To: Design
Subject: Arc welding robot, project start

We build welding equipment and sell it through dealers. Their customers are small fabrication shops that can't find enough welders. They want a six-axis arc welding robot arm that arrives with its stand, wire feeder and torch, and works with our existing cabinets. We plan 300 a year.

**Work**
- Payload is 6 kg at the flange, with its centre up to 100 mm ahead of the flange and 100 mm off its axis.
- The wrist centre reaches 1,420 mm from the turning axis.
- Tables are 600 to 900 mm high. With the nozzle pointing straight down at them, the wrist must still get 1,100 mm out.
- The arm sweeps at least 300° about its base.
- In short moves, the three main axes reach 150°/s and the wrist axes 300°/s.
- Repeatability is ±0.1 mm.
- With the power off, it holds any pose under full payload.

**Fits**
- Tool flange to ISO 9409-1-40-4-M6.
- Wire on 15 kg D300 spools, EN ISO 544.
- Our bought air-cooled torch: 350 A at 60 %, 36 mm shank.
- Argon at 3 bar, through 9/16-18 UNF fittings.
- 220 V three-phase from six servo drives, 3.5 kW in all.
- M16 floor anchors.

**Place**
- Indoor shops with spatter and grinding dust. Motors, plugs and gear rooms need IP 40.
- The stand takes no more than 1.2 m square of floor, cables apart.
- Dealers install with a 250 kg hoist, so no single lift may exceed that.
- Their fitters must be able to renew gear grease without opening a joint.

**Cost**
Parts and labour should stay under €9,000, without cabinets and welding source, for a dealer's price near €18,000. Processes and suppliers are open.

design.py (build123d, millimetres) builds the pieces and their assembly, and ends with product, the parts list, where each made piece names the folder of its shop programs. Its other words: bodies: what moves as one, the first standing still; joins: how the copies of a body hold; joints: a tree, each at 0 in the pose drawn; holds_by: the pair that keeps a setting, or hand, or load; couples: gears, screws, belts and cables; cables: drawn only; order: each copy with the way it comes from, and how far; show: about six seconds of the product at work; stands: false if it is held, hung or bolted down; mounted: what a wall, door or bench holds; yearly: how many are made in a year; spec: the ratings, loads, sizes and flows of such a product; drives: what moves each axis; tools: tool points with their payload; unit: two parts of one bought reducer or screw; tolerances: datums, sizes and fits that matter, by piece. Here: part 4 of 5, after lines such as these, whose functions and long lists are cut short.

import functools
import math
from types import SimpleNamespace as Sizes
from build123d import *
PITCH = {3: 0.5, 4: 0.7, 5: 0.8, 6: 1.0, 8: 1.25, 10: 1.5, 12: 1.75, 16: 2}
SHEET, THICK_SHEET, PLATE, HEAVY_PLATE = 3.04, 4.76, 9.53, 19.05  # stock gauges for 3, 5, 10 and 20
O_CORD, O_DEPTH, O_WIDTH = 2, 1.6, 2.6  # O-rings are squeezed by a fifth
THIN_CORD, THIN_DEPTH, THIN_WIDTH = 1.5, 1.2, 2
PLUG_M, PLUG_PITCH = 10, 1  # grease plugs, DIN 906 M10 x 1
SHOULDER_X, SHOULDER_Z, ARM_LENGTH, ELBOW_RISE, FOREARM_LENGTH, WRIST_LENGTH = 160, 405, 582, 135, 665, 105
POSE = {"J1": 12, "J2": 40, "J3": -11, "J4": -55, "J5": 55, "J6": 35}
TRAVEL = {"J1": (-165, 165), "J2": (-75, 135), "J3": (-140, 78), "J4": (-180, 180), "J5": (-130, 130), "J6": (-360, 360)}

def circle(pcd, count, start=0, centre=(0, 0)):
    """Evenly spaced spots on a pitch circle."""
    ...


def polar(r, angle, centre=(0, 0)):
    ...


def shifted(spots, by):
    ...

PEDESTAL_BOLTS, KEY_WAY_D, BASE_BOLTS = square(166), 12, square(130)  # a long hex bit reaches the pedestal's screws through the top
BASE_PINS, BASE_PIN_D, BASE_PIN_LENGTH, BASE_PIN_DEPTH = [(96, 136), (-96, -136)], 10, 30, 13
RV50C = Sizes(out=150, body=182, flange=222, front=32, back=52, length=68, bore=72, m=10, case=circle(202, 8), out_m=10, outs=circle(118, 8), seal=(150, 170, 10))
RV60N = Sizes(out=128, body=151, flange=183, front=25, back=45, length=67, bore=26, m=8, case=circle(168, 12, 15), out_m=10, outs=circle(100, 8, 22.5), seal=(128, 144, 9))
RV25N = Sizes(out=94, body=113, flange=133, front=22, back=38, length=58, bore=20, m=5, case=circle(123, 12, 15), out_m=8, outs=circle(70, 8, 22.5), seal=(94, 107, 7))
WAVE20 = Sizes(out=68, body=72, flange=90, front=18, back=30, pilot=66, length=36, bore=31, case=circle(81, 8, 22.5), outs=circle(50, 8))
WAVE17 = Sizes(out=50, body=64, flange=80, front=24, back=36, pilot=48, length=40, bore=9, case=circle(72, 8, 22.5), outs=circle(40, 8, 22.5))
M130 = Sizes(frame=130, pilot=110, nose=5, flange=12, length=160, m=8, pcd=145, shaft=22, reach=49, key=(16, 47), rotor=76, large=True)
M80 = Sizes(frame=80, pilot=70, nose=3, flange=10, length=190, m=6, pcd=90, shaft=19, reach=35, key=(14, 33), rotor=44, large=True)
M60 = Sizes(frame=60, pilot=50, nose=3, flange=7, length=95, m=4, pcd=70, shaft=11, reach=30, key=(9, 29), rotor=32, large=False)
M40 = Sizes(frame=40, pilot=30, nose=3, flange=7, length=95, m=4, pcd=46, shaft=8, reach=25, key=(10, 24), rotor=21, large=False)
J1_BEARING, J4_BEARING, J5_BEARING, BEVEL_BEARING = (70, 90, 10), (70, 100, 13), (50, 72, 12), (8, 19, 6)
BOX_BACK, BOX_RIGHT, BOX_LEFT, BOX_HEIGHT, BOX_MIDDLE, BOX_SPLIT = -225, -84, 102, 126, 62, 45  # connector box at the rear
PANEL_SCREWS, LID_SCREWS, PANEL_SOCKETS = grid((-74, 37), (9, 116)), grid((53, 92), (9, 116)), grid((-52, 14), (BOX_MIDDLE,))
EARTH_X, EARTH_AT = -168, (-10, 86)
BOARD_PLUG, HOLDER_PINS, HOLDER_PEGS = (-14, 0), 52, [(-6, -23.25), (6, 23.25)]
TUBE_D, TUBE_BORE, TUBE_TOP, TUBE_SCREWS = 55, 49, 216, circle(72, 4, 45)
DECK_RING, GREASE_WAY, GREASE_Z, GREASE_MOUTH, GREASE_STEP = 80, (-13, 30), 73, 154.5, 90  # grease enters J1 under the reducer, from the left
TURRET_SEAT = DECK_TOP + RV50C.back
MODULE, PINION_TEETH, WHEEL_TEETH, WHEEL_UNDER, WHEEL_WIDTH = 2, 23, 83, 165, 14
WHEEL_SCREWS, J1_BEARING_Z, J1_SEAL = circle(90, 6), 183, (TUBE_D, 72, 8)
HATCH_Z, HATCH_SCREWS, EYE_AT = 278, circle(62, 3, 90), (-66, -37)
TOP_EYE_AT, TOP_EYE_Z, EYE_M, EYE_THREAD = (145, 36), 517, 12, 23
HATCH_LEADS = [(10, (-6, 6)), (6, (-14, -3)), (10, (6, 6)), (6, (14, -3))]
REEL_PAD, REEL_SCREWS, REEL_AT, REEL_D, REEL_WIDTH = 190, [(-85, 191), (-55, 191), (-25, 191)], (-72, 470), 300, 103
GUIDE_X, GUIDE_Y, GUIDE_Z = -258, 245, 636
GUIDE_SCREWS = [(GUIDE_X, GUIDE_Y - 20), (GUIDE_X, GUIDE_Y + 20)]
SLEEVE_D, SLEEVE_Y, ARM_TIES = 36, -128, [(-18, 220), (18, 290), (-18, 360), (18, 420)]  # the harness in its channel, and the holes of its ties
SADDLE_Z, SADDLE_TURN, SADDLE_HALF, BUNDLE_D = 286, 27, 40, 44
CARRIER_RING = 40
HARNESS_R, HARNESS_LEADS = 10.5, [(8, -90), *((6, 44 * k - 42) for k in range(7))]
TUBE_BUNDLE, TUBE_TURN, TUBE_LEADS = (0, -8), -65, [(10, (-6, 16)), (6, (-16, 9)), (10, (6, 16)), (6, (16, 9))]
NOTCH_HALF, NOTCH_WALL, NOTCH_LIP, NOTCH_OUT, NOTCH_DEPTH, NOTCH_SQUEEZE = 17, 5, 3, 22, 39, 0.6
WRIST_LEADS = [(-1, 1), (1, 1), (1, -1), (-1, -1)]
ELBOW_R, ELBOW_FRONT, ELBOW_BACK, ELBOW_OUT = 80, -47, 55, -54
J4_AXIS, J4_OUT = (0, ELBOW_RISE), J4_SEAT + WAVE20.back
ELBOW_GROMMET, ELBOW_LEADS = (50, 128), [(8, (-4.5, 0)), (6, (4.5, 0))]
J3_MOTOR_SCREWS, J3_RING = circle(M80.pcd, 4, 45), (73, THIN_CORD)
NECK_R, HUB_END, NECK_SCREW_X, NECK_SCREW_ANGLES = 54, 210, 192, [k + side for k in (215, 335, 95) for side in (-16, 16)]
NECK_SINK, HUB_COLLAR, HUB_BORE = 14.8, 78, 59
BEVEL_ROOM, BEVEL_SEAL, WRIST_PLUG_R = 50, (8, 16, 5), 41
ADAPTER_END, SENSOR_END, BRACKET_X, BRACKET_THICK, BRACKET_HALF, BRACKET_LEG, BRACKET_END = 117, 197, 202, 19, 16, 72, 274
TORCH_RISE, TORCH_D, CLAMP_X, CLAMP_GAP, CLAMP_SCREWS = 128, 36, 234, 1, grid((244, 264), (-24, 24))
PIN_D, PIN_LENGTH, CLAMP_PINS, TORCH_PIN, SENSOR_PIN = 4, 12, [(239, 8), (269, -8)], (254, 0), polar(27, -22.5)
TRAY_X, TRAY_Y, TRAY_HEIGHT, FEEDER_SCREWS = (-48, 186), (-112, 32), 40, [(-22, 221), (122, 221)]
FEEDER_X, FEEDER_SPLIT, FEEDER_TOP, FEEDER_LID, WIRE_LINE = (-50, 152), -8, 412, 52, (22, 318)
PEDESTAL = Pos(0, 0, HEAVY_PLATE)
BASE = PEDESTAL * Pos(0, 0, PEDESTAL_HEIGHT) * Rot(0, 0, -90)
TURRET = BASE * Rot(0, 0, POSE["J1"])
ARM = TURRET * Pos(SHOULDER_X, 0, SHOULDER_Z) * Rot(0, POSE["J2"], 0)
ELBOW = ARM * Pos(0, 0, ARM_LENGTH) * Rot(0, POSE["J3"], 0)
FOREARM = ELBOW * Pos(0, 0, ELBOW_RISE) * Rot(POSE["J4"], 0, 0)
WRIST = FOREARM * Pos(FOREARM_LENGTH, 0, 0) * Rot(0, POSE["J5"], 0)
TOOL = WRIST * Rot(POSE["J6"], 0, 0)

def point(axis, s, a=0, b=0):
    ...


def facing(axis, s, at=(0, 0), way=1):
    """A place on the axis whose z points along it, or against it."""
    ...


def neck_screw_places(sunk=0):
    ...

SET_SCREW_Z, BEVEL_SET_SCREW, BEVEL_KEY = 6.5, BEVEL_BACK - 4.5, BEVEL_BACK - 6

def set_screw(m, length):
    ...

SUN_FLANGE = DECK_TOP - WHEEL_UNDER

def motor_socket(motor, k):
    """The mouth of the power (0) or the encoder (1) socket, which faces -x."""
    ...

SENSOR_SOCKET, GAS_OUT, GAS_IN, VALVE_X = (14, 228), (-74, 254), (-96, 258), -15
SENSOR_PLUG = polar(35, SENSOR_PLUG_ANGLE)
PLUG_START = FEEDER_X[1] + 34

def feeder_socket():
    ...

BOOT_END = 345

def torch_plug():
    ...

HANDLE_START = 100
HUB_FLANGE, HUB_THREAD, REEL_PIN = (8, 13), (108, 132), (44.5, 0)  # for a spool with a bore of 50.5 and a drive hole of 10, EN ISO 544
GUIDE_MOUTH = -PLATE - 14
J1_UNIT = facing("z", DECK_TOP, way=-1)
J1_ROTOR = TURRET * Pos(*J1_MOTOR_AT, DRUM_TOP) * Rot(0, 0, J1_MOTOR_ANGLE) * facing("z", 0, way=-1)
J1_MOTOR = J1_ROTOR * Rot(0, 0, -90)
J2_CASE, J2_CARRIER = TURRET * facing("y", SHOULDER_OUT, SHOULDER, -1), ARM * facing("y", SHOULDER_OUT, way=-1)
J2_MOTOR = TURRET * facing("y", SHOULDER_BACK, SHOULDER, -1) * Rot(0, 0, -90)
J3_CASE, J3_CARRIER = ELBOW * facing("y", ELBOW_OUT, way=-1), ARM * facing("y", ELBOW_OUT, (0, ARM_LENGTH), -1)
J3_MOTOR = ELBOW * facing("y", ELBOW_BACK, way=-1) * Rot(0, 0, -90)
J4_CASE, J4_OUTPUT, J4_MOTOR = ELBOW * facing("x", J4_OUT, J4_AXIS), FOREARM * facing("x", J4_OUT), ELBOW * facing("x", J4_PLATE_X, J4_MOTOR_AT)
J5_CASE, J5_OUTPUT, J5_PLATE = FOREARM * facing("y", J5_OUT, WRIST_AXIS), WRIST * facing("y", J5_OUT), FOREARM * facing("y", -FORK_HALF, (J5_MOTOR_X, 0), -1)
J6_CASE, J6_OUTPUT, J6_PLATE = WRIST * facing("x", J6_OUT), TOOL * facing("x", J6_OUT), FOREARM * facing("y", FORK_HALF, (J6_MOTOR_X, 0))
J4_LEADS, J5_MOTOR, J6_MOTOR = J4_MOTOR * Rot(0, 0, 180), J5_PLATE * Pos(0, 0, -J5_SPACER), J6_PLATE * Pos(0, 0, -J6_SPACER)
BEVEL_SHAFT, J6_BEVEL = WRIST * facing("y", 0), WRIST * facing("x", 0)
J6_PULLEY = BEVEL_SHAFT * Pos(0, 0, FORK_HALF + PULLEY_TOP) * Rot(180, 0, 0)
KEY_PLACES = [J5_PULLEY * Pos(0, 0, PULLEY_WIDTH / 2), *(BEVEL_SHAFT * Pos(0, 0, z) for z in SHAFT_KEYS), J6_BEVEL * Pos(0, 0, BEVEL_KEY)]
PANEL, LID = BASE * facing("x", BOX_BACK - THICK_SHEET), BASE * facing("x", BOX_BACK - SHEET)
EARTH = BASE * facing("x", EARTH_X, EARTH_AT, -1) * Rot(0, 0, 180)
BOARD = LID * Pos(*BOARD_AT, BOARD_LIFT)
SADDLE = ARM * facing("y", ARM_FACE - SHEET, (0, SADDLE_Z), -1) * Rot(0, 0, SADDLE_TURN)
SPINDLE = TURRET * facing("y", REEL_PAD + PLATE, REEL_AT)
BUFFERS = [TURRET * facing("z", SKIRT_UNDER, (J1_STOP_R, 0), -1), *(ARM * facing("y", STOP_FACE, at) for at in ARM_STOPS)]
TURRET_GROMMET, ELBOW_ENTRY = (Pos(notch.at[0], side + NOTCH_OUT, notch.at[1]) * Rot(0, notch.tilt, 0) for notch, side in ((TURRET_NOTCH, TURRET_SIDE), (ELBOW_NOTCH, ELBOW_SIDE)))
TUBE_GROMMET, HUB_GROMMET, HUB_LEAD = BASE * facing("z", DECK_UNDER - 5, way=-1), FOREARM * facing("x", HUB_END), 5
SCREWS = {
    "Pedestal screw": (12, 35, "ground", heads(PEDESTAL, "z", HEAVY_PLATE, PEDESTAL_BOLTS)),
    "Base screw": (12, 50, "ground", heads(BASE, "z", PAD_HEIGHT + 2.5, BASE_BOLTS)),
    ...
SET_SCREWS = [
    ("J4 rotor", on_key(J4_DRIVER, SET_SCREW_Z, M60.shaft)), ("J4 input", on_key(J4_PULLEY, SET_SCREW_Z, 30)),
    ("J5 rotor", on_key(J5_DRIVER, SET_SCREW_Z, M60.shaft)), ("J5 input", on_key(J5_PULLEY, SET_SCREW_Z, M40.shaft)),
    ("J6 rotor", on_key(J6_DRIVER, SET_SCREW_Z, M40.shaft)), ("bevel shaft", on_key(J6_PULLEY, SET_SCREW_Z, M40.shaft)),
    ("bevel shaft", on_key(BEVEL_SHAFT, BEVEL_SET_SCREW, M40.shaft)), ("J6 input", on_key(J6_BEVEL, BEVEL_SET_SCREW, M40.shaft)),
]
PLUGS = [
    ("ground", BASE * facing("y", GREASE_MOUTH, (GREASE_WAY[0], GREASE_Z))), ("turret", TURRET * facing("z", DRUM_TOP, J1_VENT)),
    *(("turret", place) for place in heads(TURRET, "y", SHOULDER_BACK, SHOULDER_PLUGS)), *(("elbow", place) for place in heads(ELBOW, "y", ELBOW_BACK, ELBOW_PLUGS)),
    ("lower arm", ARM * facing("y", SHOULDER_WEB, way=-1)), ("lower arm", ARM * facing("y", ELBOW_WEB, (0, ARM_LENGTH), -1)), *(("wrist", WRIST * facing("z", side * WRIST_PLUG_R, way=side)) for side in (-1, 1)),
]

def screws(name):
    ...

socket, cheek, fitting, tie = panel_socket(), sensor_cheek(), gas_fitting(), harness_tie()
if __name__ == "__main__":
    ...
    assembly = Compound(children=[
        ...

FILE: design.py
        ELBOW * feeder_socket(),  # Feeder socket-1
        *[place * fitting for place in (ELBOW * facing("x", FEEDER_X[1], GAS_OUT), ELBOW * facing("x", FEEDER_X[0], GAS_IN, -1))],  # Gas fitting
        ELBOW * torch_plug(),  # Torch plug-1
        *[place * set_screw(4, 6) for _, (place,) in SET_SCREWS],  # Set screw
        *screws("Pedestal screw"),  # Pedestal screw
        *screws("Base screw"),  # Base screw
        *screws("Panel screw"),  # Panel screw
        *screws("Battery lid screw"),  # Battery lid screw
        *screws("Earth screw"),  # Earth screw
        *screws("Socket screw"),  # Socket screw
        *screws("Board screw"),  # Board screw
        *screws("Tube screw"),  # Tube screw
        *screws("J1 carrier screw"),  # J1 carrier screw
        *screws("J1 case screw"),  # J1 case screw
        *screws("Centre gear screw"),  # Centre gear screw
        *screws("Pinion screw"),  # Pinion screw
        *screws("J1 motor screw"),  # J1 motor screw
        *screws("Hatch screw with thread lock"),  # Hatch screw with thread lock
        *screws("Turret cover screw"),  # Turret cover screw
        *screws("J2 case screw"),  # J2 case screw
        *screws("J2 motor screw"),  # J2 motor screw
        *screws("J2 draw screw"),  # J2 draw screw
        *screws("Reel bracket screw with thread lock"),  # Reel bracket screw with thread lock
        *screws("Spindle screw with thread lock"),  # Spindle screw with thread lock
        *screws("Conduit socket screw"),  # Conduit socket screw
        *screws("J2 carrier screw"),  # J2 carrier screw
        *screws("Arm cover screw"),  # Arm cover screw
        *screws("Saddle screw"),  # Saddle screw
        *screws("J3 carrier screw"),  # J3 carrier screw
        *screws("J3 case screw"),  # J3 case screw
        *screws("J3 motor screw"),  # J3 motor screw
        *screws("J3 draw screw"),  # J3 draw screw
        *screws("J4 case screw"),  # J4 case screw
        *screws("J4 motor screw"),  # J4 motor screw
        *screws("J4 plate screw"),  # J4 plate screw
        *screws("Belt cover screw"),  # Belt cover screw
        *screws("Elbow cover screw"),  # Elbow cover screw
        *screws("Harness clamp screw"),  # Harness clamp screw
        *screws("Tray screw with thread lock"),  # Tray screw with thread lock
        *screws("Feeder screw"),  # Feeder screw
        *screws("J4 hub screw"),  # J4 hub screw
        *screws("J5 case screw"),  # J5 case screw
        *screws("J5 motor screw"),  # J5 motor screw
        *screws("J5 plate screw"),  # J5 plate screw
        *screws("J6 motor screw"),  # J6 motor screw
        *screws("J6 plate screw"),  # J6 plate screw
        *screws("Side cover screw"),  # Side cover screw
        *screws("J5 output screw"),  # J5 output screw
        *screws("Trunnion screw"),  # Trunnion screw
        *screws("J6 case screw"),  # J6 case screw
        *screws("Flange screw"),  # Flange screw
        *screws("Adapter screw"),  # Adapter screw
        *screws("Sensor screw"),  # Sensor screw
        *screws("Bracket screw"),  # Bracket screw
        *screws("Bracket lock screw"),  # Bracket lock screw
        *screws("Clamp foot screw"),  # Clamp foot screw
        *screws("Clamp screw"),  # Clamp screw
    ])


# ---------------------------------------------------------------- the product

def spot(frame, *xyz):
    return [round(v, 3) for v in (frame * Pos(*xyz)).position]


def way(frame, x=0, y=0, z=0):
    return [round(v, 6) for v in ((frame * Pos(x, y, z)).position - frame.position).normalized()]


def copies(name, count):
    return [f"{name}-{k + 1}" for k in range(count)]


def first(*names):
    return [name if name.rpartition("-")[2].isdigit() else name + "-1" for name in names]


def threads(axis, m, start, end, spots=((0, 0),), male=False):
    return [{"male": male, "d": m, "pitch": PITCH[m], "from": list(point(axis, start, *at)), "to": list(point(axis, end, *at))} for at in spots]


def made(material, finish, **more):
    return {"material": material, "finish": finish, **more}


def bought(name, finish, grams, **more):
    return {"bought": name, "finish": finish, "grams": grams, **more}


def motor_pieces(name, catalogue, motor, grams):
    shaft_end = {"threads": threads("z", 6, motor.reach, motor.reach - 22)} if motor.large else {}
    return {f"{name} stator": bought(catalogue, "black paint", grams[0]), f"{name} rotor": bought(catalogue, "steel", grams[1], **shaft_end),
            f"{name} brake": bought(catalogue, "black paint", grams[2]), f"{name} encoder": bought(catalogue, "black plastic", grams[3])}


def motor_case(name, k=1):
    return [f"{name} {part}-{k}" for part in ("stator", "brake", "encoder")]


def motor(name, k=1):
    return motor_case(name, k) + [f"{name} rotor-{k}"]


def nitrile(bore, cord=O_CORD):
    return {"bought": f"ORING {bore}x{cord}", "material": "rubber NBR"}


def cycloid_pieces(axis, catalogue, unit, grams, **input_words):
    return {f"{axis} reducer case": bought(catalogue, "steel", grams[0]), f"{axis} reducer carrier": bought(catalogue, "steel", grams[1], threads=threads("z", unit.out_m, 0, -20, unit.outs)),
            f"{axis} reducer input": bought(catalogue, "steel", grams[2], **input_words), f"{axis} reducer seal": bought(catalogue, "black rubber", round(0.5 * unit.out), material="rubber NBR"),
            f"{axis} O-ring": nitrile(math.floor(unit.body - 2 * O_DEPTH))}


def bearing_pieces(name, catalogue, grams):
    return {f"{name} inner": bought(catalogue, "steel", round(0.3 * grams)), f"{name} outer": bought(catalogue, "steel", round(0.7 * grams))}


GREEN, BLACK, RED = "#a4b520 paint", "#2b2b2d paint", "#b5352f paint"
STEEL, ALU = "mild steel S235", "aluminium 6061-T6"
SIZE_20 = "strain wave reducer SHG-20-50-2UH, hollow, with crossed roller bearing and keyed input"
SIZE_17 = "strain wave reducer CSG-17-50-2UJ, with crossed roller bearing; its keyed input shaft is ordered to length: 15 for J5, 38 with a shoulder for J6"
FEEDER = "four-roll MIG feeder unit 24 V 80 W"
TORCH = "robot MIG torch 350 A at 60 %, air-cooled, 22 deg neck, with cable and plug"
SENSOR = "torch collision sensor, 24 V normally closed"
HOLDER = "spool holder for D300, with insulating hub, adjustable friction brake and hand nut"

MADE = {
    "Floor plate": made(STEEL, GREEN), "Pedestal foot": made(STEEL, GREEN), "Pedestal wall": made(STEEL, GREEN), "Pedestal top": made(STEEL, GREEN),
    "Base": made("ductile iron", GREEN), "Turret": made("ductile iron", GREEN), "Lower arm": made("ductile iron", GREEN),
    "Elbow housing": made("aluminium A356", GREEN), "Forearm": made("aluminium A356", GREEN), "Side cover": made("aluminium A356", GREEN), "Wrist housing": made("aluminium A356", GREEN),
    "Connector panel": made(STEEL, GREEN), "Battery lid": made(STEEL, GREEN), "Turret cover": made(STEEL, GREEN), "Cable hatch": made(STEEL, GREEN), "Arm cover": made(STEEL, GREEN), "Bundle saddle": made(STEEL, GREEN),
    "Belt cover": made(STEEL, GREEN), "Elbow cover": made(STEEL, GREEN), "Harness clamp": made(STEEL, GREEN), "Feeder tray": made(STEEL, GREEN),
    "Reel bracket": made(STEEL, "#58595b paint"), "Stop pin": made("alloy steel 42CrMo4", "blackened steel"),
    "Large motor plate": made(STEEL, "zinc steel"), "Small motor plate": made(STEEL, "zinc steel"), "J5 motor spacer": made(ALU, "aluminium"), "J6 motor spacer": made(ALU, "aluminium"),
    "Cable tube": made("steel C45", "blackened steel"), "Centre gear": made("case-hardening steel 16MnCr5", "steel"), "Pinion": made("case-hardening steel 16MnCr5", "steel"),
    "J4 hub": made("steel C45", "blackened steel", threads=[{"male": False, "d": 6, "pitch": 1, "from": [*polar(J4_BEARING[0] / 2, a), NECK_SCREW_X - J4_OUT], "to": [*polar(HUB_BORE / 2, a), NECK_SCREW_X - J4_OUT]} for a in NECK_SCREW_ANGLES]),
    "Trunnion": made("steel C45", "blackened steel"), "Bevel shaft": made("alloy steel 42CrMo4", "steel"), "Tool flange": made("steel C45", "blackened steel"),
    "Motor pulley": made(ALU, "aluminium"), "J4 pulley": made(ALU, "aluminium"), "J5 pulley": made(ALU, "aluminium"), "J6 pulley": made(ALU, "aluminium"),
    "Tool adapter": made(ALU, "aluminium"), "Insulating disc": made("phenolic laminate", "black plastic"),
    "Torch bracket": made(ALU, "aluminium"), "Torch clamp": made(ALU, "aluminium"), "Clamp cap": made(ALU, "aluminium"),
    "Battery board": made("FR4", "green plastic"), "Lead guard": made(ALU, "aluminium"),
}
BOUGHT = {
    **motor_pieces("Main motor", "AC servo motor, 130 frame, 1.8 kW, 6 N m rated, 18 N m peak, 3000 rpm, 220 V, 24 V brake 9 N m, 17-bit absolute encoder", M130, (4700, 1700, 1500, 400)),
    **motor_pieces("J3 motor", "AC servo motor, 80 frame, 750 W, 2.4 N m rated, 7.2 N m peak, 3000 rpm, 220 V, 24 V brake 3.2 N m, 17-bit absolute encoder", M80, (2100, 700, 650, 150)),
    **motor_pieces("Wrist motor", "AC servo motor, 60 frame, 200 W, 0.64 N m rated, 1.9 N m peak, 3000 rpm, 220 V, 24 V brake 1.3 N m, 17-bit absolute encoder", M60, (620, 200, 320, 60)),
    **motor_pieces("J6 motor", "AC servo motor, 40 frame, 100 W, 0.32 N m rated, 0.95 N m peak, 3000 rpm, 220 V, 24 V brake 0.35 N m, 17-bit absolute encoder", M40, (350, 100, 170, 40)),
    **cycloid_pieces("J1", "cycloidal reducer RV-50C-32.54, hollow, with main bearings and output seal", RV50C, (5600, 8000, 1000), threads=threads("z", 5, SUN_FLANGE, SUN_FLANGE + 9, WHEEL_SCREWS)),
    **cycloid_pieces("J2", "cycloidal reducer RV-60N-121, with main bearings and output seal", RV60N, (3100, 5800, 450)),
    **cycloid_pieces("J3", "cycloidal reducer RV-25N-126, with main bearings and output seal", RV25N, (1400, 2400, 200)),
    "J4 reducer case": bought(SIZE_20, "steel", 750), "J4 reducer output": bought(SIZE_20, "steel", 380, threads=threads("z", 4, 0, -10, WAVE20.outs)), "J4 wave generator": bought(SIZE_20, "steel", 250),
    "Wrist reducer case": bought(SIZE_17, "steel", 480), "Wrist reducer output": bought(SIZE_17, "steel", 180, threads=threads("z", 4, 0, -10, WAVE17.outs)),
    "J5 wave generator": bought(SIZE_17, "steel", 100), "J6 wave generator": bought(SIZE_17, "steel", 110),
    **bearing_pieces("Centre gear bearing", "ball bearing 6814 C3, 70 x 90 x 10", 135),
    **bearing_pieces("J4 bearing", "sealed crossed roller bearing CRBH 7013 UU, 70 x 100 x 13, static moment 1,100 N m", 380), "J4 shim": bought("shim ring DIN 988 80 x 100, chosen from 0.3 to 0.7", "steel", 11),
    **bearing_pieces("J5 bearing", "ball bearing 6910-2RS C3, 50 x 72 x 12", 130), "Bevel bearing inner": {"bought": "BEARING 698"}, "Bevel bearing outer": {"bought": "BEARING 698"},
    "Tube seal": bought("rotary shaft lip seal 55 x 72 x 8, DIN 3760", "black rubber", 20, material="rubber NBR"),
    "Bevel seal": bought("rotary shaft lip seal 8 x 16 x 5", "black rubber", 1.5, material="rubber NBR"), "Parallel key": bought("parallel key DIN 6885 A 3 x 3 x 10", "steel", 0.7),
    "Mitre gear": bought("mitre gear, module 1.25, 20 teeth, hardened steel, with keyway", "steel", 30, material="case-hardening steel 16MnCr5", threads=threads("x", 4, 10, M40.shaft / 2, [(0, BEVEL_SET_SCREW)])),
    "Bevel shim": bought("brass shim washer 8 x 11, chosen from 0.8 to 1.2", "brass", 0.4), "Pinion washer": bought("shaft end washer 6.6 x 30 x 4", "blackened steel", 21),
    **{f"{axis} belt": bought(f"toothed belt HTD {length}-5M-9, 5 mm pitch", "black rubber", round(length * 0.033), material="rubber CR") for axis, length in (("J4", 330), ("J5", 520), ("J6", 660))},
    "Stop buffer": bought("polyurethane spring sleeve 30 x 20 x 22, 90 Shore A", "#c2b42c rubber", 10, material="TPU"),
    "Tube O-ring": nitrile(TUBE_D), "Deck O-ring": nitrile(DECK_RING), "Motor O-ring": nitrile(M130.pilot), "Carrier O-ring": nitrile(CARRIER_RING), "J3 motor O-ring": nitrile(*J3_RING),
    "Trunnion O-ring": nitrile(BEVEL_ROOM, THIN_CORD), "J6 O-ring": nitrile(WAVE17.pilot),
    "Grease plug": bought("taper plug DIN 906 M10 x 1, with thread sealant", "zinc steel", 3, threads=[{**threads("z", PLUG_M, 0, -8, male=True)[0], "pitch": PLUG_PITCH}]),
    "Circlip": bought("circlip DIN 471 50 x 2", "blackened steel", 10, material="spring steel", flexible=True), "Earth lug": bought("ring terminal M5 for 2.5 mm2, tinned copper", "tin", 1.5),
    "Hatch grommet": bought("split rubber grommet 40, for leads of 2 x 10 and 2 x 6", "black rubber", 10, material="rubber EPDM"), "Elbow grommet": bought("split rubber grommet 26, for leads of 8 and 6", "black rubber", 5, material="rubber EPDM"),
    "Harness grommet": bought("split slide-in strain relief grommet 34 x 40, for a wall of 5 and leads of 8 and 7 x 6", "black rubber", 15, material="rubber EPDM"),
    "Tube grommet": bought("split strain relief plug 49, for leads of 2 x 10, 8 and 9 x 6", "black rubber", 20, material="rubber EPDM"),
    "Hub grommet": bought("split strain relief plug 59, for leads of 4 x 6", "black rubber", 35, material="rubber EPDM"), "Tube bush": bought("push-in edge bush for a bore of 49", "black plastic", 4, material="PA6"),
    "Harness tie": bought("push-mount cable tie, 4.8 wide, for a hole of 6", "black plastic", 2, material="PA6"),
    "Lifting eye": bought("lifting eye bolt DIN 580 M12", "zinc steel", 180, threads=threads("z", EYE_M, 0, -20.5, male=True)),
    "Base pin": {"bought": f"ISO2338 {BASE_PIN_D}x{BASE_PIN_LENGTH}"}, "Locating pin": {"bought": f"ISO2338 {PIN_D}x{PIN_LENGTH}"},
    "Base washer": {"bought": "ISO7089 M12"}, "Plate washer": {"bought": "ISO7089 M4"}, "Board standoff": {"bought": "STANDOFF M3x8"}, "Flange pin": {"bought": "ISO2338 6x16"},
    "Power socket": bought("heavy-duty keyed modular socket, size 10 B, 6 poles of 40 A, 20 of 10 A and earth, 250 V", "grey paint", 260),
    "Encoder socket": bought("heavy-duty keyed socket, size 10 B, 42 poles, shielded, 10 A 250 V", "grey paint", 210),
    "Cell holder": bought("AA cell holder with solder pins", "black plastic", 6), "Backup cell": bought("lithium thionyl chloride cell ER14505, 3.6 V 2.6 Ah", "#5a3d8c plastic", 18),
    "Wire reel": bought("D300 spool with 15 kg of 1.0 mm welding wire, EN ISO 544", "#48484a plastic", 15700, prop=True),
    "Reel axle": bought(HOLDER, "zinc steel", 700, threads=threads("z", 12, 0, 24)),
    "Reel hub": bought(HOLDER, "black plastic", 190, material="PA6", threads=[{**threads("z", 10, *HUB_THREAD, male=True)[0], "d": 50, "pitch": 3}]),
    "Reel nut": bought(HOLDER, "black plastic", 45, material="PA6", threads=[{**threads("z", 10, 0, 14)[0], "d": 50, "pitch": 3}]),
    "Conduit socket": bought("insulating wire conduit socket with inlet guide", "#d8d8d0 plastic", 70, threads=threads("z", 6, 0, 18, shifted(GUIDE_SCREWS, (-GUIDE_X, -GUIDE_Y)))),
    "Feeder case": bought(FEEDER, BLACK, 2300, threads=threads("y", 6, TRAY_Y[0] + SHEET, TRAY_Y[0] + SHEET + 14, FEEDER_SCREWS) + threads("y", 6, TRAY_Y[1] - SHEET, TRAY_Y[1] - SHEET - 14, FEEDER_SCREWS)
                          + threads("x", 12, FEEDER_X[1], FEEDER_X[1] - 10, [GAS_OUT]) + threads("x", 12, FEEDER_X[0], FEEDER_X[0] + 10, [GAS_IN])),
    "Feeder lid": bought(FEEDER, RED, 600), "Feeder drive": bought(FEEDER, "aluminium", 3400), "Feeder insulator": bought(FEEDER, "black plastic", 100, material="PA6"),
    "Feeder socket": bought(FEEDER, "brass", 300, threads=[{**threads("x", 10, PLUG_START, PLUG_START + 12, [WIRE_LINE], True)[0], "d": 24}]),
    "Gas fitting": bought("gas hose fitting, M12 to 9/16-18 UNF", "brass", 35, threads=threads("z", 12, 0, -8, male=True)),
    "Torch plug": bought("torch cable plug with strain relief, 350 A", "#a8323a plastic", 450, threads=[{**threads("x", 10, PLUG_START, PLUG_START + 15, [WIRE_LINE])[0], "d": 24}]),
    "Torch": bought(TORCH, "black plastic", 900), "Torch tip holder": bought(TORCH, "brass", 60), "Torch nozzle": bought(TORCH, "nickel", 80),
    "Collision sensor": bought(SENSOR, "black paint", 640, threads=threads("x", 8, SENSOR_END, SENSOR_END - 16)), "Sensor switch cover": bought(SENSOR, "aluminium", 25),
    "Insulating pin": bought("glass-epoxy dowel 6 x 30", "#c8c080 plastic", 2), "Insulating bush": bought("flanged insulating bush M8, glass-epoxy", "black plastic", 1),
    "Neck screw": {"bought": "ISO10642 M6x25", "finish": "blackened steel"}, "Set screw": {"bought": "ISO4026 M4x6", "finish": "blackened steel"},
    **{name: {"bought": f"ISO4762 M{m}x{length}", "finish": "blackened steel"} for name, (m, length, _, _) in SCREWS.items()},
}

FEEDER_UNIT = first("Feeder case", "Feeder lid", "Feeder drive", "Feeder insulator", "Feeder socket")
TORCH_UNIT, SENSOR_UNIT = first("Torch", "Torch tip holder", "Torch nozzle"), ["Collision sensor-1"] + copies("Sensor switch cover", 2)
TIES = copies("Harness tie", len(ARM_TIES))
WASHERS = {axis: copies("Plate washer", 12)[4 * k:4 * k + 4] for k, axis in enumerate(("J4", "J5", "J6"))}
BODIES = {
    "ground": [],
    "turret": first("Turret", "J1 reducer case", "J1 reducer seal", "J1 O-ring", "Centre gear bearing outer", "Tube seal", "Stop buffer-1", "Stop pin-1", "Cable hatch", "Hatch grommet", "Harness grommet-1", "Turret cover", "Reel bracket",
                    "Reel axle", "Conduit socket", "J2 reducer case", "J2 reducer seal", "J2 O-ring") + copies("Lifting eye", 2) + copies("Motor O-ring", 2) + motor_case("Main motor", 1) + motor_case("Main motor", 2),
    "reel": first("Reel hub", "Wire reel", "Reel nut"),
    "lower arm": first("Lower arm", "J2 reducer carrier", "J3 reducer carrier", "Arm cover", "Bundle saddle") + copies("Carrier O-ring", 2) + copies("Stop buffer", 4)[1:] + copies("Stop pin", 4)[1:] + TIES,
    "elbow": first("Elbow housing", "J3 reducer case", "J3 reducer seal", "J3 O-ring", "J3 motor O-ring", "Belt cover", "Elbow cover", "Elbow grommet", "Harness grommet-2", "Harness clamp", "Large motor plate-1", "J4 belt",
                   "J4 reducer case", "J4 bearing outer", "J4 shim", "Feeder tray", "Torch plug") + WASHERS["J4"] + copies("Gas fitting", 2) + motor_case("J3 motor") + motor_case("Wrist motor", 1) + FEEDER_UNIT,
    "forearm": first("Forearm", "J4 reducer output", "J4 hub", "Lead guard", "Hub grommet", "J4 bearing inner", "Side cover-1", "Side cover-2", "Wrist reducer case-1", "Large motor plate-2", "Small motor plate",
                     "J5 motor spacer", "J6 motor spacer", "J5 belt", "J6 belt", "J5 bearing outer")
               + WASHERS["J5"] + WASHERS["J6"] + copies("Neck screw", len(NECK_SCREW_ANGLES)) + motor_case("Wrist motor", 2) + motor_case("J6 motor"),
    "wrist": first("Wrist housing", "Wrist reducer output-1", "Trunnion", "Trunnion O-ring", "Bevel seal", "J5 bearing inner", "Circlip", "Bevel bearing outer-1", "Bevel bearing outer-2", "Wrist reducer case-2", "J6 O-ring"),
    "flange": first("Tool flange", "Wrist reducer output-2", "Flange pin", "Tool adapter", "Insulating disc", "Insulating pin", "Insulating bush", "Torch bracket", "Torch clamp", "Clamp cap")
              + copies("Locating pin", 4) + SENSOR_UNIT + TORCH_UNIT,
    "J1 sun": first("J1 reducer input", "Centre gear", "Centre gear bearing inner"),
    "J1 rotor": first("Main motor rotor-1", "Pinion", "Pinion washer"),
    "J2 rotor": first("Main motor rotor-2", "J2 reducer input"),
    "J3 rotor": first("J3 motor rotor", "J3 reducer input"),
    "J4 input": first("J4 wave generator", "J4 pulley"), "J4 rotor": first("Wrist motor rotor-1", "Motor pulley-1"),
    "J5 input": first("J5 wave generator", "J5 pulley", "Parallel key-1"), "J5 rotor": first("Wrist motor rotor-2", "Motor pulley-2"),
    "J6 input": first("J6 wave generator", "Mitre gear-2", "Bevel shim-2", "Parallel key-4"), "J6 rotor": first("J6 motor rotor", "J6 pulley-1"),
    "bevel shaft": first("Bevel shaft", "Mitre gear-1", "Bevel shim-1", "Parallel key-2", "Parallel key-3", "J6 pulley-2", "Bevel bearing inner-1", "Bevel bearing inner-2"),
}
for screw_name, (_, _, screw_body, screw_places) in SCREWS.items():
    BODIES[screw_body] += copies(screw_name, len(screw_places))
for screw_name, (screw_body, _) in zip(copies("Set screw", len(SET_SCREWS)) + copies("Grease plug", len(PLUGS)), SET_SCREWS + PLUGS):
    BODIES[screw_body].append(screw_name)


def hinge(name, on, moves, frame, **axis):
    travel = {"range": [end - POSE[name] for end in TRAVEL[name]]} if name in TRAVEL else {}
    return {"name": name, "type": "hinge", "on": on, "moves": moves, "at": spot(frame, 0, 0, 0), "axis": way(frame, **axis), **travel}


def put(names, frame=Location(), travel=60, **direction):
    return {"put": first(*names) if isinstance(names, list) else first(names), **({"from": way(frame, **direction), "travel": travel} if direction else {})}


def fitted(name, frame, travel, **direction):
    return {"put": ["@" + name], "from": way(frame, **direction), "travel": travel}


def driven(name, part=slice(None)):
    """The screws of that name go in along their own axis."""
    _, length, _, places = SCREWS[name]
    return {"put": copies(name, len(places))[part], "from": way(places[part][0], z=1), "travel": length + 8}


def set_screw_step(k):
    return put(f"Set screw-{k}", SET_SCREWS[k - 1][1][0], 30, z=1)


def plugged(*numbers):
    return [put(f"Grease plug-{k}", PLUGS[k - 1][1], 20, z=1) for k in numbers]


def buffered(*numbers):
    """A stop pin gets its sleeve, and is pressed home."""
    return [step for k in numbers for step in ({"group": f"stop {k}", "steps": [put(f"Stop pin-{k}"), put(f"Stop buffer-{k}", BUFFERS[k - 1], 60, z=-1)]}, fitted(f"stop {k}", BUFFERS[k - 1], 50, z=1))]


def keyed(k):
    return put(f"Parallel key-{k}", KEY_PLACES[k - 1], 10, x=1)


def wound(name):
    return {"put": first(name), "in_place": "wound"}


def belt_motor(axis, name, k, place, plates, wheel, set_screw_number):
    """A wrist motor is built up on the bench with its spacer, plate and pulley."""
    return [{"group": f"{axis} motor", "steps": [put(motor(name, k)), *(put(plate, place, 40, z=1) for plate in plates), driven(f"{axis} motor screw"), put(wheel, place, 30, z=1), set_screw_step(set_screw_number)]},
            fitted(f"{axis} motor", place, 140, z=1), put(WASHERS[axis], place, 20, z=1), driven(f"{axis} plate screw"), wound(f"{axis} belt")]


def geared_motor(axis, name, k, place):
    """The input gear goes onto its motor on the bench, and enters the reducer with it."""
    return [{"group": f"{axis} motor", "steps": [put(motor(name, k)), put(f"{axis} reducer input", place, 50, z=1), driven(f"{axis} draw screw")]}, fitted(f"{axis} motor", place, 140, z=-1), driven(f"{axis} motor screw")]


def ringed(axis, unit_place, *more):
    return [put([f"{axis} reducer case", f"{axis} reducer carrier", f"{axis} reducer seal", *more]), put(f"{axis} O-ring", unit_place, 110, z=-1)]


ORDER = [
    put("Floor plate"),
    {"group": "pedestal", "steps": [put("Pedestal foot"), *(put(f"Pedestal wall-{k}", travel=30, z=1) for k in (1, 2, 3, 4)), put("Pedestal top", z=1), put(copies("Base pin", 2), z=1)]},
    fitted("pedestal", PEDESTAL, 60, z=1), driven("Pedestal screw"),
    {"group": "J1", "steps": [
        put("Turret"), put("Tube seal", TURRET, 90, z=-1),
        {"group": "J1 reducer", "steps": [*ringed("J1", TURRET * J1_UNIT, "J1 reducer input"), put("Centre gear", TURRET, z=1), driven("Centre gear screw"),
                                          put(["Centre gear bearing inner", "Centre gear bearing outer"], TURRET, 30, z=1)]},
        fitted("J1 reducer", TURRET, 90, z=-1), driven("J1 case screw"), *buffered(1),
        {"group": "base", "steps": [put("Base"), put("Deck O-ring", BASE, 70, z=1), put("Earth lug", EARTH, 70, z=1), driven("Earth screw")]}, fitted("base", BASE, 90, z=-1), driven("J1 carrier screw"),
        {"group": "tube", "steps": [put("Cable tube"), put("Tube O-ring", BASE, 160, z=1), put("Tube bush", BASE, 20, z=1)]},
        fitted("tube", BASE, 230, z=-1), driven("Tube screw"), put("Tube grommet", BASE, 80, z=-1), *plugged(1, 2),
        {"group": "panel", "steps": [put("Connector panel"), put(["Power socket", "Encoder socket"], PANEL, 30, z=-1), driven("Socket screw")]}, fitted("panel", PANEL, 30, z=-1), driven("Panel screw"),
        {"group": "battery", "steps": [
            put("Battery lid"), put(copies("Board standoff", 4), LID, 20, z=-1),
            {"group": "board", "steps": [put("Battery board"), put("Cell holder", BOARD, 20, z=1)]}, fitted("board", BOARD, 30, z=1), driven("Board screw"), put("Backup cell", BOARD, 25, z=1)]},
        fitted("battery", LID, 50, z=-1), driven("Battery lid screw"), put(copies("Lifting eye", 2), TURRET, 30, z=1)]},
    fitted("J1", BASE, 60, z=1),
    # The turret has no motor yet, and is swung by hand to let a straight driver at each base screw
    *({"put": [f"{name}-{k + 1}"], "path": [[0, 0, 55], spot(Rot(BASE.orientation), x, y, 0)]} for name in ("Base washer", "Base screw") for k, (x, y) in enumerate(BASE_BOLTS)),
    {"group": "J1 motor", "steps": [put(motor("Main motor", 1)), put("Pinion", J1_ROTOR, z=1), put("Pinion washer", J1_ROTOR, 20, z=1), driven("Pinion screw")]},
    put("Motor O-ring-1", TURRET, 20, z=1), fitted("J1 motor", TURRET, 90, z=1), driven("J1 motor screw"),
    {"group": "hatch", "steps": [put("Cable hatch"), put("Hatch grommet", TURRET, 20, z=1)]}, fitted("hatch", TURRET, 20, z=1), driven("Hatch screw with thread lock"),
    {"group": "J2 reducer", "steps": ringed("J2", J2_CASE)}, fitted("J2 reducer", J2_CASE, 150, z=1), driven("J2 case screw"),
    put("Motor O-ring-2", J2_MOTOR, 20, z=-1), *geared_motor("J2", "Main motor", 2, J2_MOTOR), *plugged(3, 4),
    {"group": "lower arm", "steps": [put("Lower arm"), *buffered(2, 3, 4), *plugged(7, 8), put(copies("Carrier O-ring", 2), ARM, 20, y=1), put(TIES, ARM, 80, y=-1)]},
    fitted("lower arm", ARM, 60, y=-1), driven("J2 carrier screw"),
    {"group": "elbow", "steps": [
        put("Elbow housing"), {"group": "J3 reducer", "steps": ringed("J3", J3_CASE)}, fitted("J3 reducer", J3_CASE, 130, z=1), driven("J3 case screw"),
        put("J3 motor O-ring", J3_MOTOR, 20, z=-1), *geared_motor("J3", "J3 motor", 1, J3_MOTOR), *plugged(5, 6),
        {"group": "J4 reducer", "steps": [put(["J4 reducer case", "J4 reducer output", "J4 wave generator"]), put("J4 pulley", J4_CASE, 30, z=-1), set_screw_step(2)]},
        fitted("J4 reducer", J4_CASE, 90, z=1), driven("J4 case screw"), *belt_motor("J4", "Wrist motor", 1, J4_MOTOR, ["Large motor plate-1"], "Motor pulley-1", 1),
        put("J4 hub", J4_CASE, z=1), put("Lead guard", J4_CASE, 130, z=1), driven("J4 hub screw"),
        put("J4 shim", J4_CASE, 70, z=1), put(["J4 bearing inner", "J4 bearing outer"], J4_CASE, 70, z=1), put("Belt cover", ELBOW, 110, x=1), driven("Belt cover screw")]},
    fitted("elbow", ELBOW, 40, y=1), driven("J3 carrier screw"),
    {"group": "forearm", "steps": [
        put("Forearm"), {"group": "wrist housing", "steps": [put("Wrist housing"), *plugged(9, 10)]}, fitted("wrist housing", FOREARM, 110, x=1),
        {"group": "J5 reducer", "steps": [put(["Wrist reducer case-1", "Wrist reducer output-1", "J5 wave generator"]), keyed(1), put("J5 pulley", J5_CASE, 30, z=-1), set_screw_step(4)]},
        fitted("J5 reducer", J5_CASE, 60, z=-1), driven("J5 case screw"), driven("J5 output screw"),
        {"group": "trunnion", "steps": [
            put("Trunnion"), put("Bevel seal", BEVEL_SHAFT, 20, z=-1), put("Trunnion O-ring", BEVEL_SHAFT, 20, z=-1),
            {"group": "bevel shaft", "steps": [put("Bevel shaft"), put(["Bevel bearing inner-2", "Bevel bearing outer-2"], BEVEL_SHAFT, 60, z=-1)]}, fitted("bevel shaft", BEVEL_SHAFT, 70, z=1),
            put(["Bevel bearing inner-1", "Bevel bearing outer-1"], BEVEL_SHAFT, 30, z=-1), put("Bevel shim-1", BEVEL_SHAFT, 30, z=-1), keyed(2), put("Mitre gear-1", BEVEL_SHAFT, 30, z=-1), set_screw_step(7)]},
        fitted("trunnion", BEVEL_SHAFT, 70, z=1), driven("Trunnion screw"), put(["J5 bearing inner", "J5 bearing outer"], BEVEL_SHAFT, 40, z=1), put("Circlip", BEVEL_SHAFT, 30, z=1),
        keyed(3), put("J6 pulley-2", BEVEL_SHAFT, 30, z=1), set_screw_step(6),
        {"group": "J6 reducer", "steps": [put(["Wrist reducer case-2", "Wrist reducer output-2", "J6 wave generator"]), put("J6 O-ring", J6_CASE, 50, z=-1),
                                          put("Bevel shim-2", J6_CASE, 30, z=-1), keyed(4), put("Mitre gear-2", J6_CASE, 30, z=-1), set_screw_step(8)]},
        fitted("J6 reducer", J6_CASE, 60, z=1), driven("J6 case screw"), put("Tool flange", TOOL, 30, x=1), driven("Flange screw"),
        *belt_motor("J5", "Wrist motor", 2, J5_MOTOR, ["J5 motor spacer", "Large motor plate-2"], "Motor pulley-2", 3),
        *belt_motor("J6", "J6 motor", 1, J6_MOTOR, ["J6 motor spacer", "Small motor plate"], "J6 pulley-1", 5)]},
    # the harness is drawn through before the forearm goes on
    put("Hub grommet", FOREARM, 20, x=1), fitted("forearm", FOREARM, 70, x=1), *(put(f"Neck screw-{k + 1}", FOREARM * place, 32, z=1) for k, place in enumerate(neck_screw_places())),
    # the four gear rooms are greased through their plugs, the harness is tied and plugged in; then the covers close
    put("Side cover-1", FOREARM, 40, y=-1), driven("Side cover screw", slice(8)), put("Side cover-2", FOREARM, 40, y=1), driven("Side cover screw", slice(8, 16)),
    {"group": "elbow cover", "steps": [put("Elbow cover"), put("Elbow grommet", ELBOW, 20, y=1)]}, fitted("elbow cover", ELBOW, 30, y=1), driven("Elbow cover screw"),
    put("Harness grommet-2", ELBOW, 50, y=-1), put("Harness clamp", ELBOW, 20, y=-1), driven("Harness clamp screw"),
    put("Arm cover", ARM, 20, y=-1), driven("Arm cover screw"), put("Bundle saddle", ARM, 20, y=-1), driven("Saddle screw"),
    put("Harness grommet-1", TURRET, 50, y=-1), put("Turret cover", TURRET, 20, y=-1), driven("Turret cover screw"),
    # the welding gear
    {"group": "reel bracket", "steps": [put("Reel bracket"), put(["Reel axle", "Reel hub"], SPINDLE, 20, z=1), driven("Spindle screw with thread lock"), put("Conduit socket", TURRET, 30, z=1), driven("Conduit socket screw")]},
    fitted("reel bracket", TURRET, 40, y=1), driven("Reel bracket screw with thread lock"), put("Wire reel", SPINDLE, 130, z=1), put("Reel nut", SPINDLE, 30, z=1),
    put("Feeder tray", ELBOW, 30, z=1), driven("Tray screw with thread lock"), put(FEEDER_UNIT, ELBOW, 60, z=1), driven("Feeder screw", slice(2)), driven("Feeder screw", slice(2, 4)), put("Torch plug", ELBOW, 30, x=1),
    put("Gas fitting-1", ELBOW, 30, x=1), put("Gas fitting-2", ELBOW, 30, x=-1),
    {"group": "adapter", "steps": [put("Tool adapter"), put("Flange pin", TOOL, 20, x=-1), put("Locating pin-1", TOOL, 20, x=1)]}, fitted("adapter", TOOL, 30, x=1), driven("Adapter screw"),
    put(SENSOR_UNIT, TOOL, 30, x=1), driven("Sensor screw"), put("Insulating pin", TOOL, 20, x=1), put("Insulating disc", TOOL, 40, x=1),
    {"group": "bracket", "steps": [put("Torch bracket"), put(["Locating pin-2", "Locating pin-3"], TOOL, 20, z=1)]},
    fitted("bracket", TOOL, 40, x=1), put("Insulating bush", TOOL, 30, x=1), driven("Bracket screw"), driven("Bracket lock screw"),
    {"group": "clamp", "steps": [put("Torch clamp"), put("Locating pin-4", TOOL, 30, z=1)]},
    fitted("clamp", TOOL, 30, z=1), driven("Clamp foot screw"), put(TORCH_UNIT, TOOL, 40, z=1), put("Clamp cap", TOOL, 40, z=1), driven("Clamp screw"),
]


def held_to_h7(axis, face, d, depth, at=(0, 0)):
    """A reducer's seat, which is gauged on the machine: its face and its bore are the piece's datums."""
    bore = list(point(axis, face + depth / 2, at[0] + d / 2, at[1]))
    return {"general": "ISO 2768-mK", "datums": [list(point(axis, face, at[0] + d / 2 + 4, at[1])), bore], "features": [{"at": bore, "size": "H7", "ra": 1.6}]}


TOLERANCES = {"Turret": held_to_h7("z", TURRET_SEAT, RV50C.body, 18), "Elbow housing": held_to_h7("y", ELBOW_OUT + RV25N.back, RV25N.body, 20)}


def on(body, frame, *spots):
    return [(body, (frame * Pos(*at)).position) for at in spots]


def headings(points):
    """The way that a smooth line through the points runs at each."""
    chords = [b - a for (_, a), (_, b) in zip(points, points[1:])]
    return [chords[0].normalized(), *((a / a.length ** 2 + b / b.length ** 2).normalized() for a, b in zip(chords, chords[1:])), chords[-1].normalized()]


def cable(d, finish, *runs):
    points = [p for run in runs for p in run]
    return {"d": d, "finish": finish, "through": [[body, [round(v, 2) for v in at], [round(v, 4) for v in heading]] for (body, at), heading in zip(points, headings(points))]}


def strand(middle, r, angle):
    """One lead of a bundle, laid beside its middle line."""
    side, out, (a, b) = Vector(way(BASE, y=1)), [], polar(r, angle)
    for (body, at), heading in zip(middle, headings(middle)):
        side = (side - heading * side.dot(heading)).normalized()
        out.append((body, at + side * a + heading.cross(side) * b))
    return out


def from_panel(socket, k):
    y, z = PANEL_SOCKETS[socket][0] + (5.5 if k % 2 else -5.5), BOX_MIDDLE - 22 + 11 * (k // 2)
    return on("ground", BASE, (BOX_BACK + 11, y, z), (BOX_BACK + 17, y, z))


def into(body, place, unit, socket):
    x, y, z = motor_socket(unit, socket)
    return on(body, place, (x - 4, y, z), (x, y, z))


def through(body, frame, grommet_place, *along):
    return on(body, frame * grommet_place, *((0, 0, z) for z in along))


# The arm's harness: up the tube of J1, out of the turret in a sleeve, up the lower arm's channel, and into the elbow. From the last tie to the elbow it lies free, for J3 to bend.
GROMMET_FACE = NOTCH_WALL / 2 + NOTCH_LIP
SLEEVE = (through("turret", TURRET, TURRET_GROMMET, GROMMET_FACE) + on("turret", TURRET, (108, -143, 334))
          + on("lower arm", ARM, (-18, -130, 20), (-12, -128, 105), *((0, SLEEVE_Y, z) for z in (200, 230, 400, 425)), (-5, SLEEVE_Y, 480))
          + on("elbow", ELBOW, (-22, -133, 23)) + through("elbow", ELBOW, ELBOW_ENTRY, -GROMMET_FACE))
HARNESS = (on("ground", BASE, *((x, TUBE_BUNDLE[1], z) for x, z in ((-129, 39), (-81, 23), (-44, 15), (-9, 33), (0, 57), (0, 74))))
           + on("turret", TURRET, (*TUBE_BUNDLE, 110), (*TUBE_BUNDLE, 211), (-2, -23, 241), (-1, -68, 248), (5, -94, 239), (24, -134, 227), (54, -145, 235))
           + through("turret", TURRET, TURRET_GROMMET, -GROMMET_FACE) + SLEEVE + through("elbow", ELBOW, ELBOW_ENTRY, GROMMET_FACE))
# Behind the elbow's grommet each lead takes its own way under the J4 motor
UNDER_MOTOR = [
    [(21, -143, 107), (59, -133, 110), (71, -80, 92)], [(24, -141, 100), (56, -133, 104), (68, -79, 86)], [(25, -134, 97), (53, -126, 102), (63, -76, 86)], [(24, -127, 100), (48, -120, 104), (58, -73, 85)],
    [(23, -124, 106), (49, -114, 105), (56, -73, 93)], [(20, -128, 112), (55, -120, 107), (58, -74, 100)], [(18, -134, 115), (56, -125, 108), (62, -71, 106)], [(17, -140, 115), (56, -131, 112), (64, -76, 92)],
]

def arm_lead(socket, k, *runs):
    number = 2 * (k - 2) + socket
    d, angle = HARNESS_LEADS[number]
    return cable(d, "black rubber", from_panel(socket, k), strand(HARNESS, HARNESS_R, angle + TUBE_TURN - 90), on("elbow", ELBOW, *UNDER_MOTOR[number]), *runs)


def turret_lead(socket, k, *runs):
    (d, (x, y)), (_, hole) = TUBE_LEADS[2 * k + socket], HATCH_LEADS[2 * k + socket]
    return cable(d, "black rubber", from_panel(socket, k), on("ground", BASE, (-165, PANEL_SOCKETS[socket][0] * 0.8 + 12 * k, 36), (x - 100, y - 10, 22), (x - 50, y, 16), (x - 14, y, 28), (x, y, 57), (x, y, 74), (x, y, 95)),
                 on("turret", TURRET, (x, y, 200), *((*hole, HATCH_Z + z) for z in (-14, -2, 7, 19))), *runs)


def through_j4(k):
    """The four leads twist between the elbow's grommet and the one in the J4 hub."""
    y, z = WRIST_LEADS[k]
    return (on("elbow", ELBOW, (46 + 3.3 * y, -36, 108 + 3.3 * z), (60 + 1.6 * y, 3.3 * y - 7, 129 + 3.3 * z), (94, 3.3 * y, ELBOW_RISE + 3.3 * z))
            + on("forearm", FOREARM, (165, 3.3 * y, 3.3 * z), *((HUB_END + x, HUB_LEAD * y, HUB_LEAD * z) for x in (-14, 4)), (250, 6.6 * y, 6.6 * z)))


def u_turn(x):
    """Behind the J4 motor, from the floor of the belt room up to its sockets."""
    return [(x + 0.68 * across, 2 + along, 110.5 - 0.74 * across) for across, along in circle(54, 8)[:5]]


def through_grommet(k):
    x, z = ELBOW_GROMMET[0] + ELBOW_LEADS[k][1][0], ELBOW_GROMMET[1]
    return on("elbow", ELBOW, (x, -10, 112), *((x, ELBOW_BACK + y, z) for y in (-12, -2, 7, 17)))


WIRE_OFF = polar(REEL_D / 2 - 15.5, 198, REEL_AT)
BUNDLE_END = on("lower arm", ARM, (-56, -184, 460), (-49, -182, 556), (-42, -178, 603))
# From the sleeve's end to the feeder each branch lies free in a service loop behind the elbow, for the whole range of J3: gas hose 460 long, control lead 490, welding cable 660
GAS_LOOP = [(-74, -145, 76), (-122, -98, 88), (-171, -49, 108), (-196, -26, 172), (-159, -55, 234)]
CONTROL_LOOP = [(-49, -138, 64), (-100, -70, 115), (-147, -18, 183), (-159, -4, 250), (-128, -28, 308)]
CURRENT_LOOP = [(-39, -138, 80), (-44, -68, 92), (-85, 26, 74), (-126, 80, 82), (-173, 115, 134), (-187, 89, 218), (-141, 44, 264)]
TORCH_ARCH = (on("elbow", ELBOW, (BOOT_END, *WIRE_LINE), (BOOT_END + 15, *WIRE_LINE), (446, 23, 286), (500, 66, 237), (550, 177, 156))
              + on("flange", TOOL, (-115, 211, 42), (-28, 125, 158), (-7, 85, 160), (52, 18, 136), (HANDLE_START - 6, 2, TORCH_RISE + 1), (HANDLE_START, 0, TORCH_RISE)))

# Supply rails. The controller and the welding source stand in cabinets of their own, and are left out.
#   Motors, 220 V three-phase from six servo drives, by the power socket and the power leads: J1 and J2 8.5 A rated, 25 A peak, in 1.5 mm2, on the six
#     poles of 40 A; J3 4 A, 12 A peak, in 0.75 mm2, on two poles of 10 A a phase; J4 and J5 1.6 A, 4.8 A peak, and J6 1 A, 3 A peak, in 0.34 mm2, on nine more.
#     The drives limit these currents, and the cabinet has the fuses. Each lead carries its motor's earth to the socket's frame, and the base has an earth lead and screw of its own.
#   Brakes, 24 V from the controller's outputs for J1, J2, J3 and the wrist, 3 A in all, on the last five poles with their common return; a pair in each power lead. They close without current.
#   Encoders, 5 V 0.15 A each from their drives, with a serial pair, by the encoder socket and the encoder leads.
#   Backup, 3.6 V 0.3 mA from the battery board to the encoder socket, and from there by a pair in each encoder lead.
#   Feeder motor 24 V 3.5 A, its 5 V encoder and its 24 V gas valve: from the welding source, by the control lead in the welding bundle.
#   Collision sensor, 24 V 20 mA, normally closed: by its lead along the torch cable, the feeder and the control lead to the controller's stop chain.
#   Welding current, 350 A at 60 %: 60 mm2 in the bundle to the feeder, and on through the torch cable; it returns by the work lead.
#   The stop buttons on cabinet and pendant open the stop chain, which cuts all six drives, drops the brakes and ends the arc.
CABLES = [
    turret_lead(0, 0, on("turret", TURRET, (-2, 12, 340), (14, 44, 414), (40, 94, 442), (66, 138, 414), (70, 150, 370), (59, 144.5, 340)), into("turret", J1_MOTOR, M130, 0)),
    turret_lead(1, 0, on("turret", TURRET, (-16, 6, 345), (-4, 40, 408), (20, 90, 426), (48, 131, 412), (56, 143, 384), (49, 140, 366)), into("turret", J1_MOTOR, M130, 1)),
    turret_lead(0, 1, on("turret", TURRET, (8, 12, 380), (28, 60, 500), (95, 150, 560), (150, 186, 535)), into("turret", J2_MOTOR, M130, 0)),
    turret_lead(1, 1, on("turret", TURRET, (16, 6, 380), (34, 62, 515), (95, 175, 570), (150, 216, 535)), into("turret", J2_MOTOR, M130, 1)),
    arm_lead(0, 2, through_grommet(0), on("elbow", ELBOW, (30, 130, 126), (6, 180, 100)), into("elbow", J3_MOTOR, M80, 0)),
    arm_lead(1, 2, through_grommet(1), on("elbow", ELBOW, (40, 140, 130), (8, 214, 100)), into("elbow", J3_MOTOR, M80, 1)),
    arm_lead(0, 3, on("elbow", ELBOW, (52, -30, 90), *u_turn(36), (20, -30, 128)), into("elbow", J4_LEADS, M60, 0)),
    arm_lead(1, 3, on("elbow", ELBOW, (40, -30, 92), *u_turn(19), (2, -30, 128)), into("elbow", J4_LEADS, M60, 1)),
    arm_lead(0, 4, through_j4(0), on("forearm", FOREARM, (360, 10, 25), (398, 17, 24)), into("forearm", J5_MOTOR, M60, 0)),
    arm_lead(1, 4, through_j4(1), on("forearm", FOREARM, (360, 24, 22), (398, 35, 24)), into("forearm", J5_MOTOR, M60, 1)),
    arm_lead(0, 5, through_j4(2), into("forearm", J6_MOTOR, M40, 0)),
    arm_lead(1, 5, through_j4(3), into("forearm", J6_MOTOR, M40, 1)),
    cable(3, "red rubber", on("ground", BOARD, (*BOARD_PLUG, 1.6), (*BOARD_PLUG, 12), (-24, 4, 27), (-44, 14, 27), (-55, 22, 13), (-55, 22, 6))),
    cable(4, "#9ab82a rubber", on("ground", BASE, *((BOX_BACK + x, PANEL_SOCKETS[0][0], EARTH_AT[1]) for x in (11, 21))), on("ground", EARTH, (36, 0, 13), (20, 0, 3), (17, 0, 3))),
    cable(SLEEVE_D, "black fabric", SLEEVE),
    # the welding bundle: current, gas and control in one sleeve
    cable(BUNDLE_D, "black fabric", on("ground", Location(), (-440, 640, 22), (-424, 674, 22), (-372, 728, 22), (-285, 750, 22), (-178, 698, 22), (-146, 600, 30), (-172, 500, 42), (-228, 410, 42), (-266, 290, 42),
                                       (-264, 110, 44), (-244, -43, 72), (-196, -173, 116), (-160, -260, 186)),
          on("turret", TURRET, (322, -190, 126), (345, -191, 260), (344, -187, 438)), on("lower arm", SADDLE, *((0, along, BUNDLE_D / 2) for along in (-30, -10, 10, 30))), BUNDLE_END),
    cable(10, "#c8322d rubber", BUNDLE_END[-2:], on("elbow", ELBOW, *GAS_LOOP, (FEEDER_X[0] - 38, *GAS_IN), (FEEDER_X[0] - 32, *GAS_IN))),
    cable(7, "black rubber", BUNDLE_END[-2:], on("elbow", ELBOW, *CONTROL_LOOP, (FEEDER_X[0] - 6, -70, 330), (FEEDER_X[0], -70, 330))),
    cable(16, "black rubber", BUNDLE_END[-2:], on("elbow", ELBOW, *CURRENT_LOOP, (FEEDER_X[0] - 8, 22, 272), (FEEDER_X[0], 22, 272))),
    # the welding wire, and its conduit from the reel to the feeder: 1,680 long, for ends that J2 and J3 take up to 1,410 apart
    cable(1, "copper", on("turret", TURRET, (WIRE_OFF[0], GUIDE_Y, WIRE_OFF[1]), (GUIDE_X + 3, GUIDE_Y, GUIDE_Z + GUIDE_MOUTH), (GUIDE_X, GUIDE_Y, GUIDE_Z - PLATE), (GUIDE_X, GUIDE_Y, GUIDE_Z), (GUIDE_X, GUIDE_Y, GUIDE_Z + 28))),
    cable(9, "black plastic", on("turret", TURRET, (GUIDE_X, GUIDE_Y, GUIDE_Z + 28), (GUIDE_X, GUIDE_Y, GUIDE_Z + 48), (-279, 277, 830)),
          on("elbow", ELBOW, (-838, 363, -239), (-868, 417, -146), (-744, 446, 111), (-649, 409, 160), (-382, 235, 251), (FEEDER_X[0] - 20, *WIRE_LINE), (FEEDER_X[0], *WIRE_LINE))),
    cable(28, "black fabric", TORCH_ARCH),
    # the gas hose to the torch plug, and the collision sensor's lead
    cable(8, "black rubber", on("elbow", ELBOW, (FEEDER_X[1] + 32, *GAS_OUT), (FEEDER_X[1] + 40, *GAS_OUT), (257, -72, 229), (276, -26, 204), (245, 18, 240), (235, 22, 286), (235, 22, 292))),
    cable(5, "black rubber", on("elbow", ELBOW, (FEEDER_X[1] + 10, *SENSOR_SOCKET), (FEEDER_X[1] + 18, *SENSOR_SOCKET), (282, 20, 203), (328, 20, 250), (375, 22, 297)), strand(TORCH_ARCH, 16.5, 200)[2:-3],
          on("flange", TOOL, (70, 20, 172), (120, 8, 180), (156, 4, 168), (160, 28, 144), (112, 40, 140), (40, 46, 108), (14, 44, 66), (44, 32, 44), (84, 14, 38), (ADAPTER_END - 8, *SENSOR_PLUG), (ADAPTER_END + 1, *SENSOR_PLUG))),
]

SHOW = [{"move": dict(zip(POSE, angles)), "seconds": seconds, **({"steady": True} if seconds < 1 else {})} for angles, seconds in (
    ((-25, -89, 45, 45, 5, -30), 1.5), ((-13, 11.1, 8.6, -19, -14.4, 20.4), 1.5), ((-6.1, 10.6, 9.7, -17.1, -11.7, 22.4), 0.6), ((0.8, 11.4, 8.2, -14.1, -8.8, 22.8), 0.6),
    ((7.5, 13.6, 4.2, -10.5, -5.5, 22), 0.6), ((13.7, 17.3, -2.7, -6.5, -1.7, 19.9), 0.6), ((0, 0, 0, 0, 0, 0), 1),
)]

product = {
    "name": "Six-axis arc welding robot arm, 6 kg, 1420 mm",
    "yearly": 300,
    "pieces": {**{name: {"folder": name.lower().replace(" ", "_"), **words} for name, words in MADE.items()}, **BOUGHT},
    "bodies": BODIES,
    "joins": [
        *([name, plate, "weld"] for name in copies("Pedestal wall", 4) for plate in ("Pedestal foot-1", "Pedestal top-1")),  # MAG fillet welds
        *([f"Pedestal wall-{k + 1}", f"Pedestal wall-{(k + 1) % 4 + 1}", "weld"] for k in range(4)),
        *([name, "Battery lid-1", "press"] for name in copies("Board standoff", 4)),
        ["Cell holder-1", "Battery board-1", "solder"], ["Backup cell-1", "Cell holder-1", "snap"],
        ["Hatch grommet-1", "Cable hatch-1", "snap"], ["Elbow grommet-1", "Elbow cover-1", "snap"], *([name, "Lower arm-1", "snap"] for name in TIES),
        # each bearing has one ring pressed, the one that turns against its load
        *([*first(ring_name, seat_name), "press"] for ring_name, seat_name in (
            ("Centre gear bearing inner", "Centre gear"), ("J4 bearing inner", "J4 hub"), ("J5 bearing inner", "Trunnion"), ("Bevel bearing inner-1", "Bevel shaft"), ("Bevel bearing inner-2", "Bevel shaft"),
            ("Tube seal", "Turret"), ("Bevel seal", "Trunnion"), ("Tube bush", "Cable tube"), ("Tube grommet", "Cable tube"), ("Hub grommet", "J4 hub"),
            ("Flange pin", "Tool adapter"), ("Insulating pin", "Collision sensor"), ("Base pin-1", "Pedestal top"), ("Base pin-2", "Pedestal top"),
            ("Locating pin-1", "Tool adapter"), ("Locating pin-2", "Torch bracket"), ("Locating pin-3", "Torch bracket"), ("Locating pin-4", "Torch clamp"),
            ("Stop pin-1", "Turret"), ("Stop pin-2", "Lower arm"), ("Stop pin-3", "Lower arm"), ("Stop pin-4", "Lower arm"))),
        # these two share a shaft with a reducer's own bearing: they find its centre, and retaining compound sets them there
        ["J4 bearing outer-1", "Elbow housing-1", "glue"], ["J5 bearing outer-1", "Forearm-1", "glue"],
        ["Torch-1", "Clamp cap-1", "clamp"],  # four screws draw the cap down across its gap
    ],
    "joints": [
        hinge("J1", "ground", "turret", TURRET, z=1), hinge("J2", "turret", "lower arm", ARM, y=1), hinge("J3", "lower arm", "elbow", ELBOW, y=1),
        hinge("J4", "elbow", "forearm", FOREARM, x=1), hinge("J5", "forearm", "wrist", WRIST, y=1), hinge("J6", "wrist", "flange", TOOL * Pos(WRIST_LENGTH, 0, 0), x=1),
        hinge("J1 sun", "turret", "J1 sun", TURRET * Pos(0, 0, WHEEL_UNDER), z=1), hinge("J1 rotor", "turret", "J1 rotor", J1_ROTOR, z=-1),
        hinge("J2 rotor", "turret", "J2 rotor", J2_MOTOR, z=-1), hinge("J3 rotor", "elbow", "J3 rotor", J3_MOTOR, z=-1),
        hinge("J4 input", "elbow", "J4 input", J4_CASE, z=1), hinge("J4 rotor", "elbow", "J4 rotor", J4_MOTOR, z=1),
        hinge("J5 input", "forearm", "J5 input", J5_CASE, z=1), hinge("J5 rotor", "forearm", "J5 rotor", J5_MOTOR, z=-1),
        hinge("J6 input", "wrist", "J6 input", J6_CASE, z=1), hinge("bevel shaft", "wrist", "bevel shaft", J6_PULLEY, z=-1), hinge("J6 rotor", "forearm", "J6 rotor", J6_MOTOR, z=1),
        {**hinge("reel", "turret", "reel", SPINDLE, z=1), "holds_by": first("Reel hub", "Reel axle")},
    ],
    "couples": [
        {"follows": "J1 sun", "drive": "J1", "ratio": -32.54, "between": first("J1 reducer input", "J1 reducer carrier"), "unit": True},
        {"follows": "J1 rotor", "drive": "J1 sun", "ratio": -WHEEL_TEETH / PINION_TEETH, "between": first("Pinion", "Centre gear")},
        {"follows": "J2 rotor", "drive": "J2", "ratio": 121, "between": first("J2 reducer input", "J2 reducer carrier"), "unit": True},
        {"follows": "J3 rotor", "drive": "J3", "ratio": -126, "between": first("J3 reducer input", "J3 reducer carrier"), "unit": True},
        {"follows": "J4 input", "drive": "J4", "ratio": -50, "between": first("J4 wave generator", "J4 reducer output"), "unit": True},
        {"follows": "J4 rotor", "drive": "J4 input", "between": first("Motor pulley-1", "J4 pulley"), "belt": "J4 belt-1"},
        {"follows": "J5 input", "drive": "J5", "ratio": -50, "between": first("J5 wave generator", "Wrist reducer output-1"), "unit": True},
        {"follows": "J5 rotor", "drive": "J5 input", "between": first("Motor pulley-2", "J5 pulley"), "belt": "J5 belt-1"},
        {"follows": "J6 input", "drive": "J6", "ratio": -50, "between": first("J6 wave generator", "Wrist reducer output-2"), "unit": True},
        {"follows": "bevel shaft", "drive": "J6 input", "ratio": -1, "between": ["Mitre gear-1", "Mitre gear-2"]},
        # This belt passes the axis of J5, so the J6 motor also turns once with each turn of J5; the couple leaves that out
        {"follows": "J6 rotor", "drive": "bevel shaft", "between": ["J6 pulley-1", "J6 pulley-2"], "belt": "J6 belt-1"},
    ],
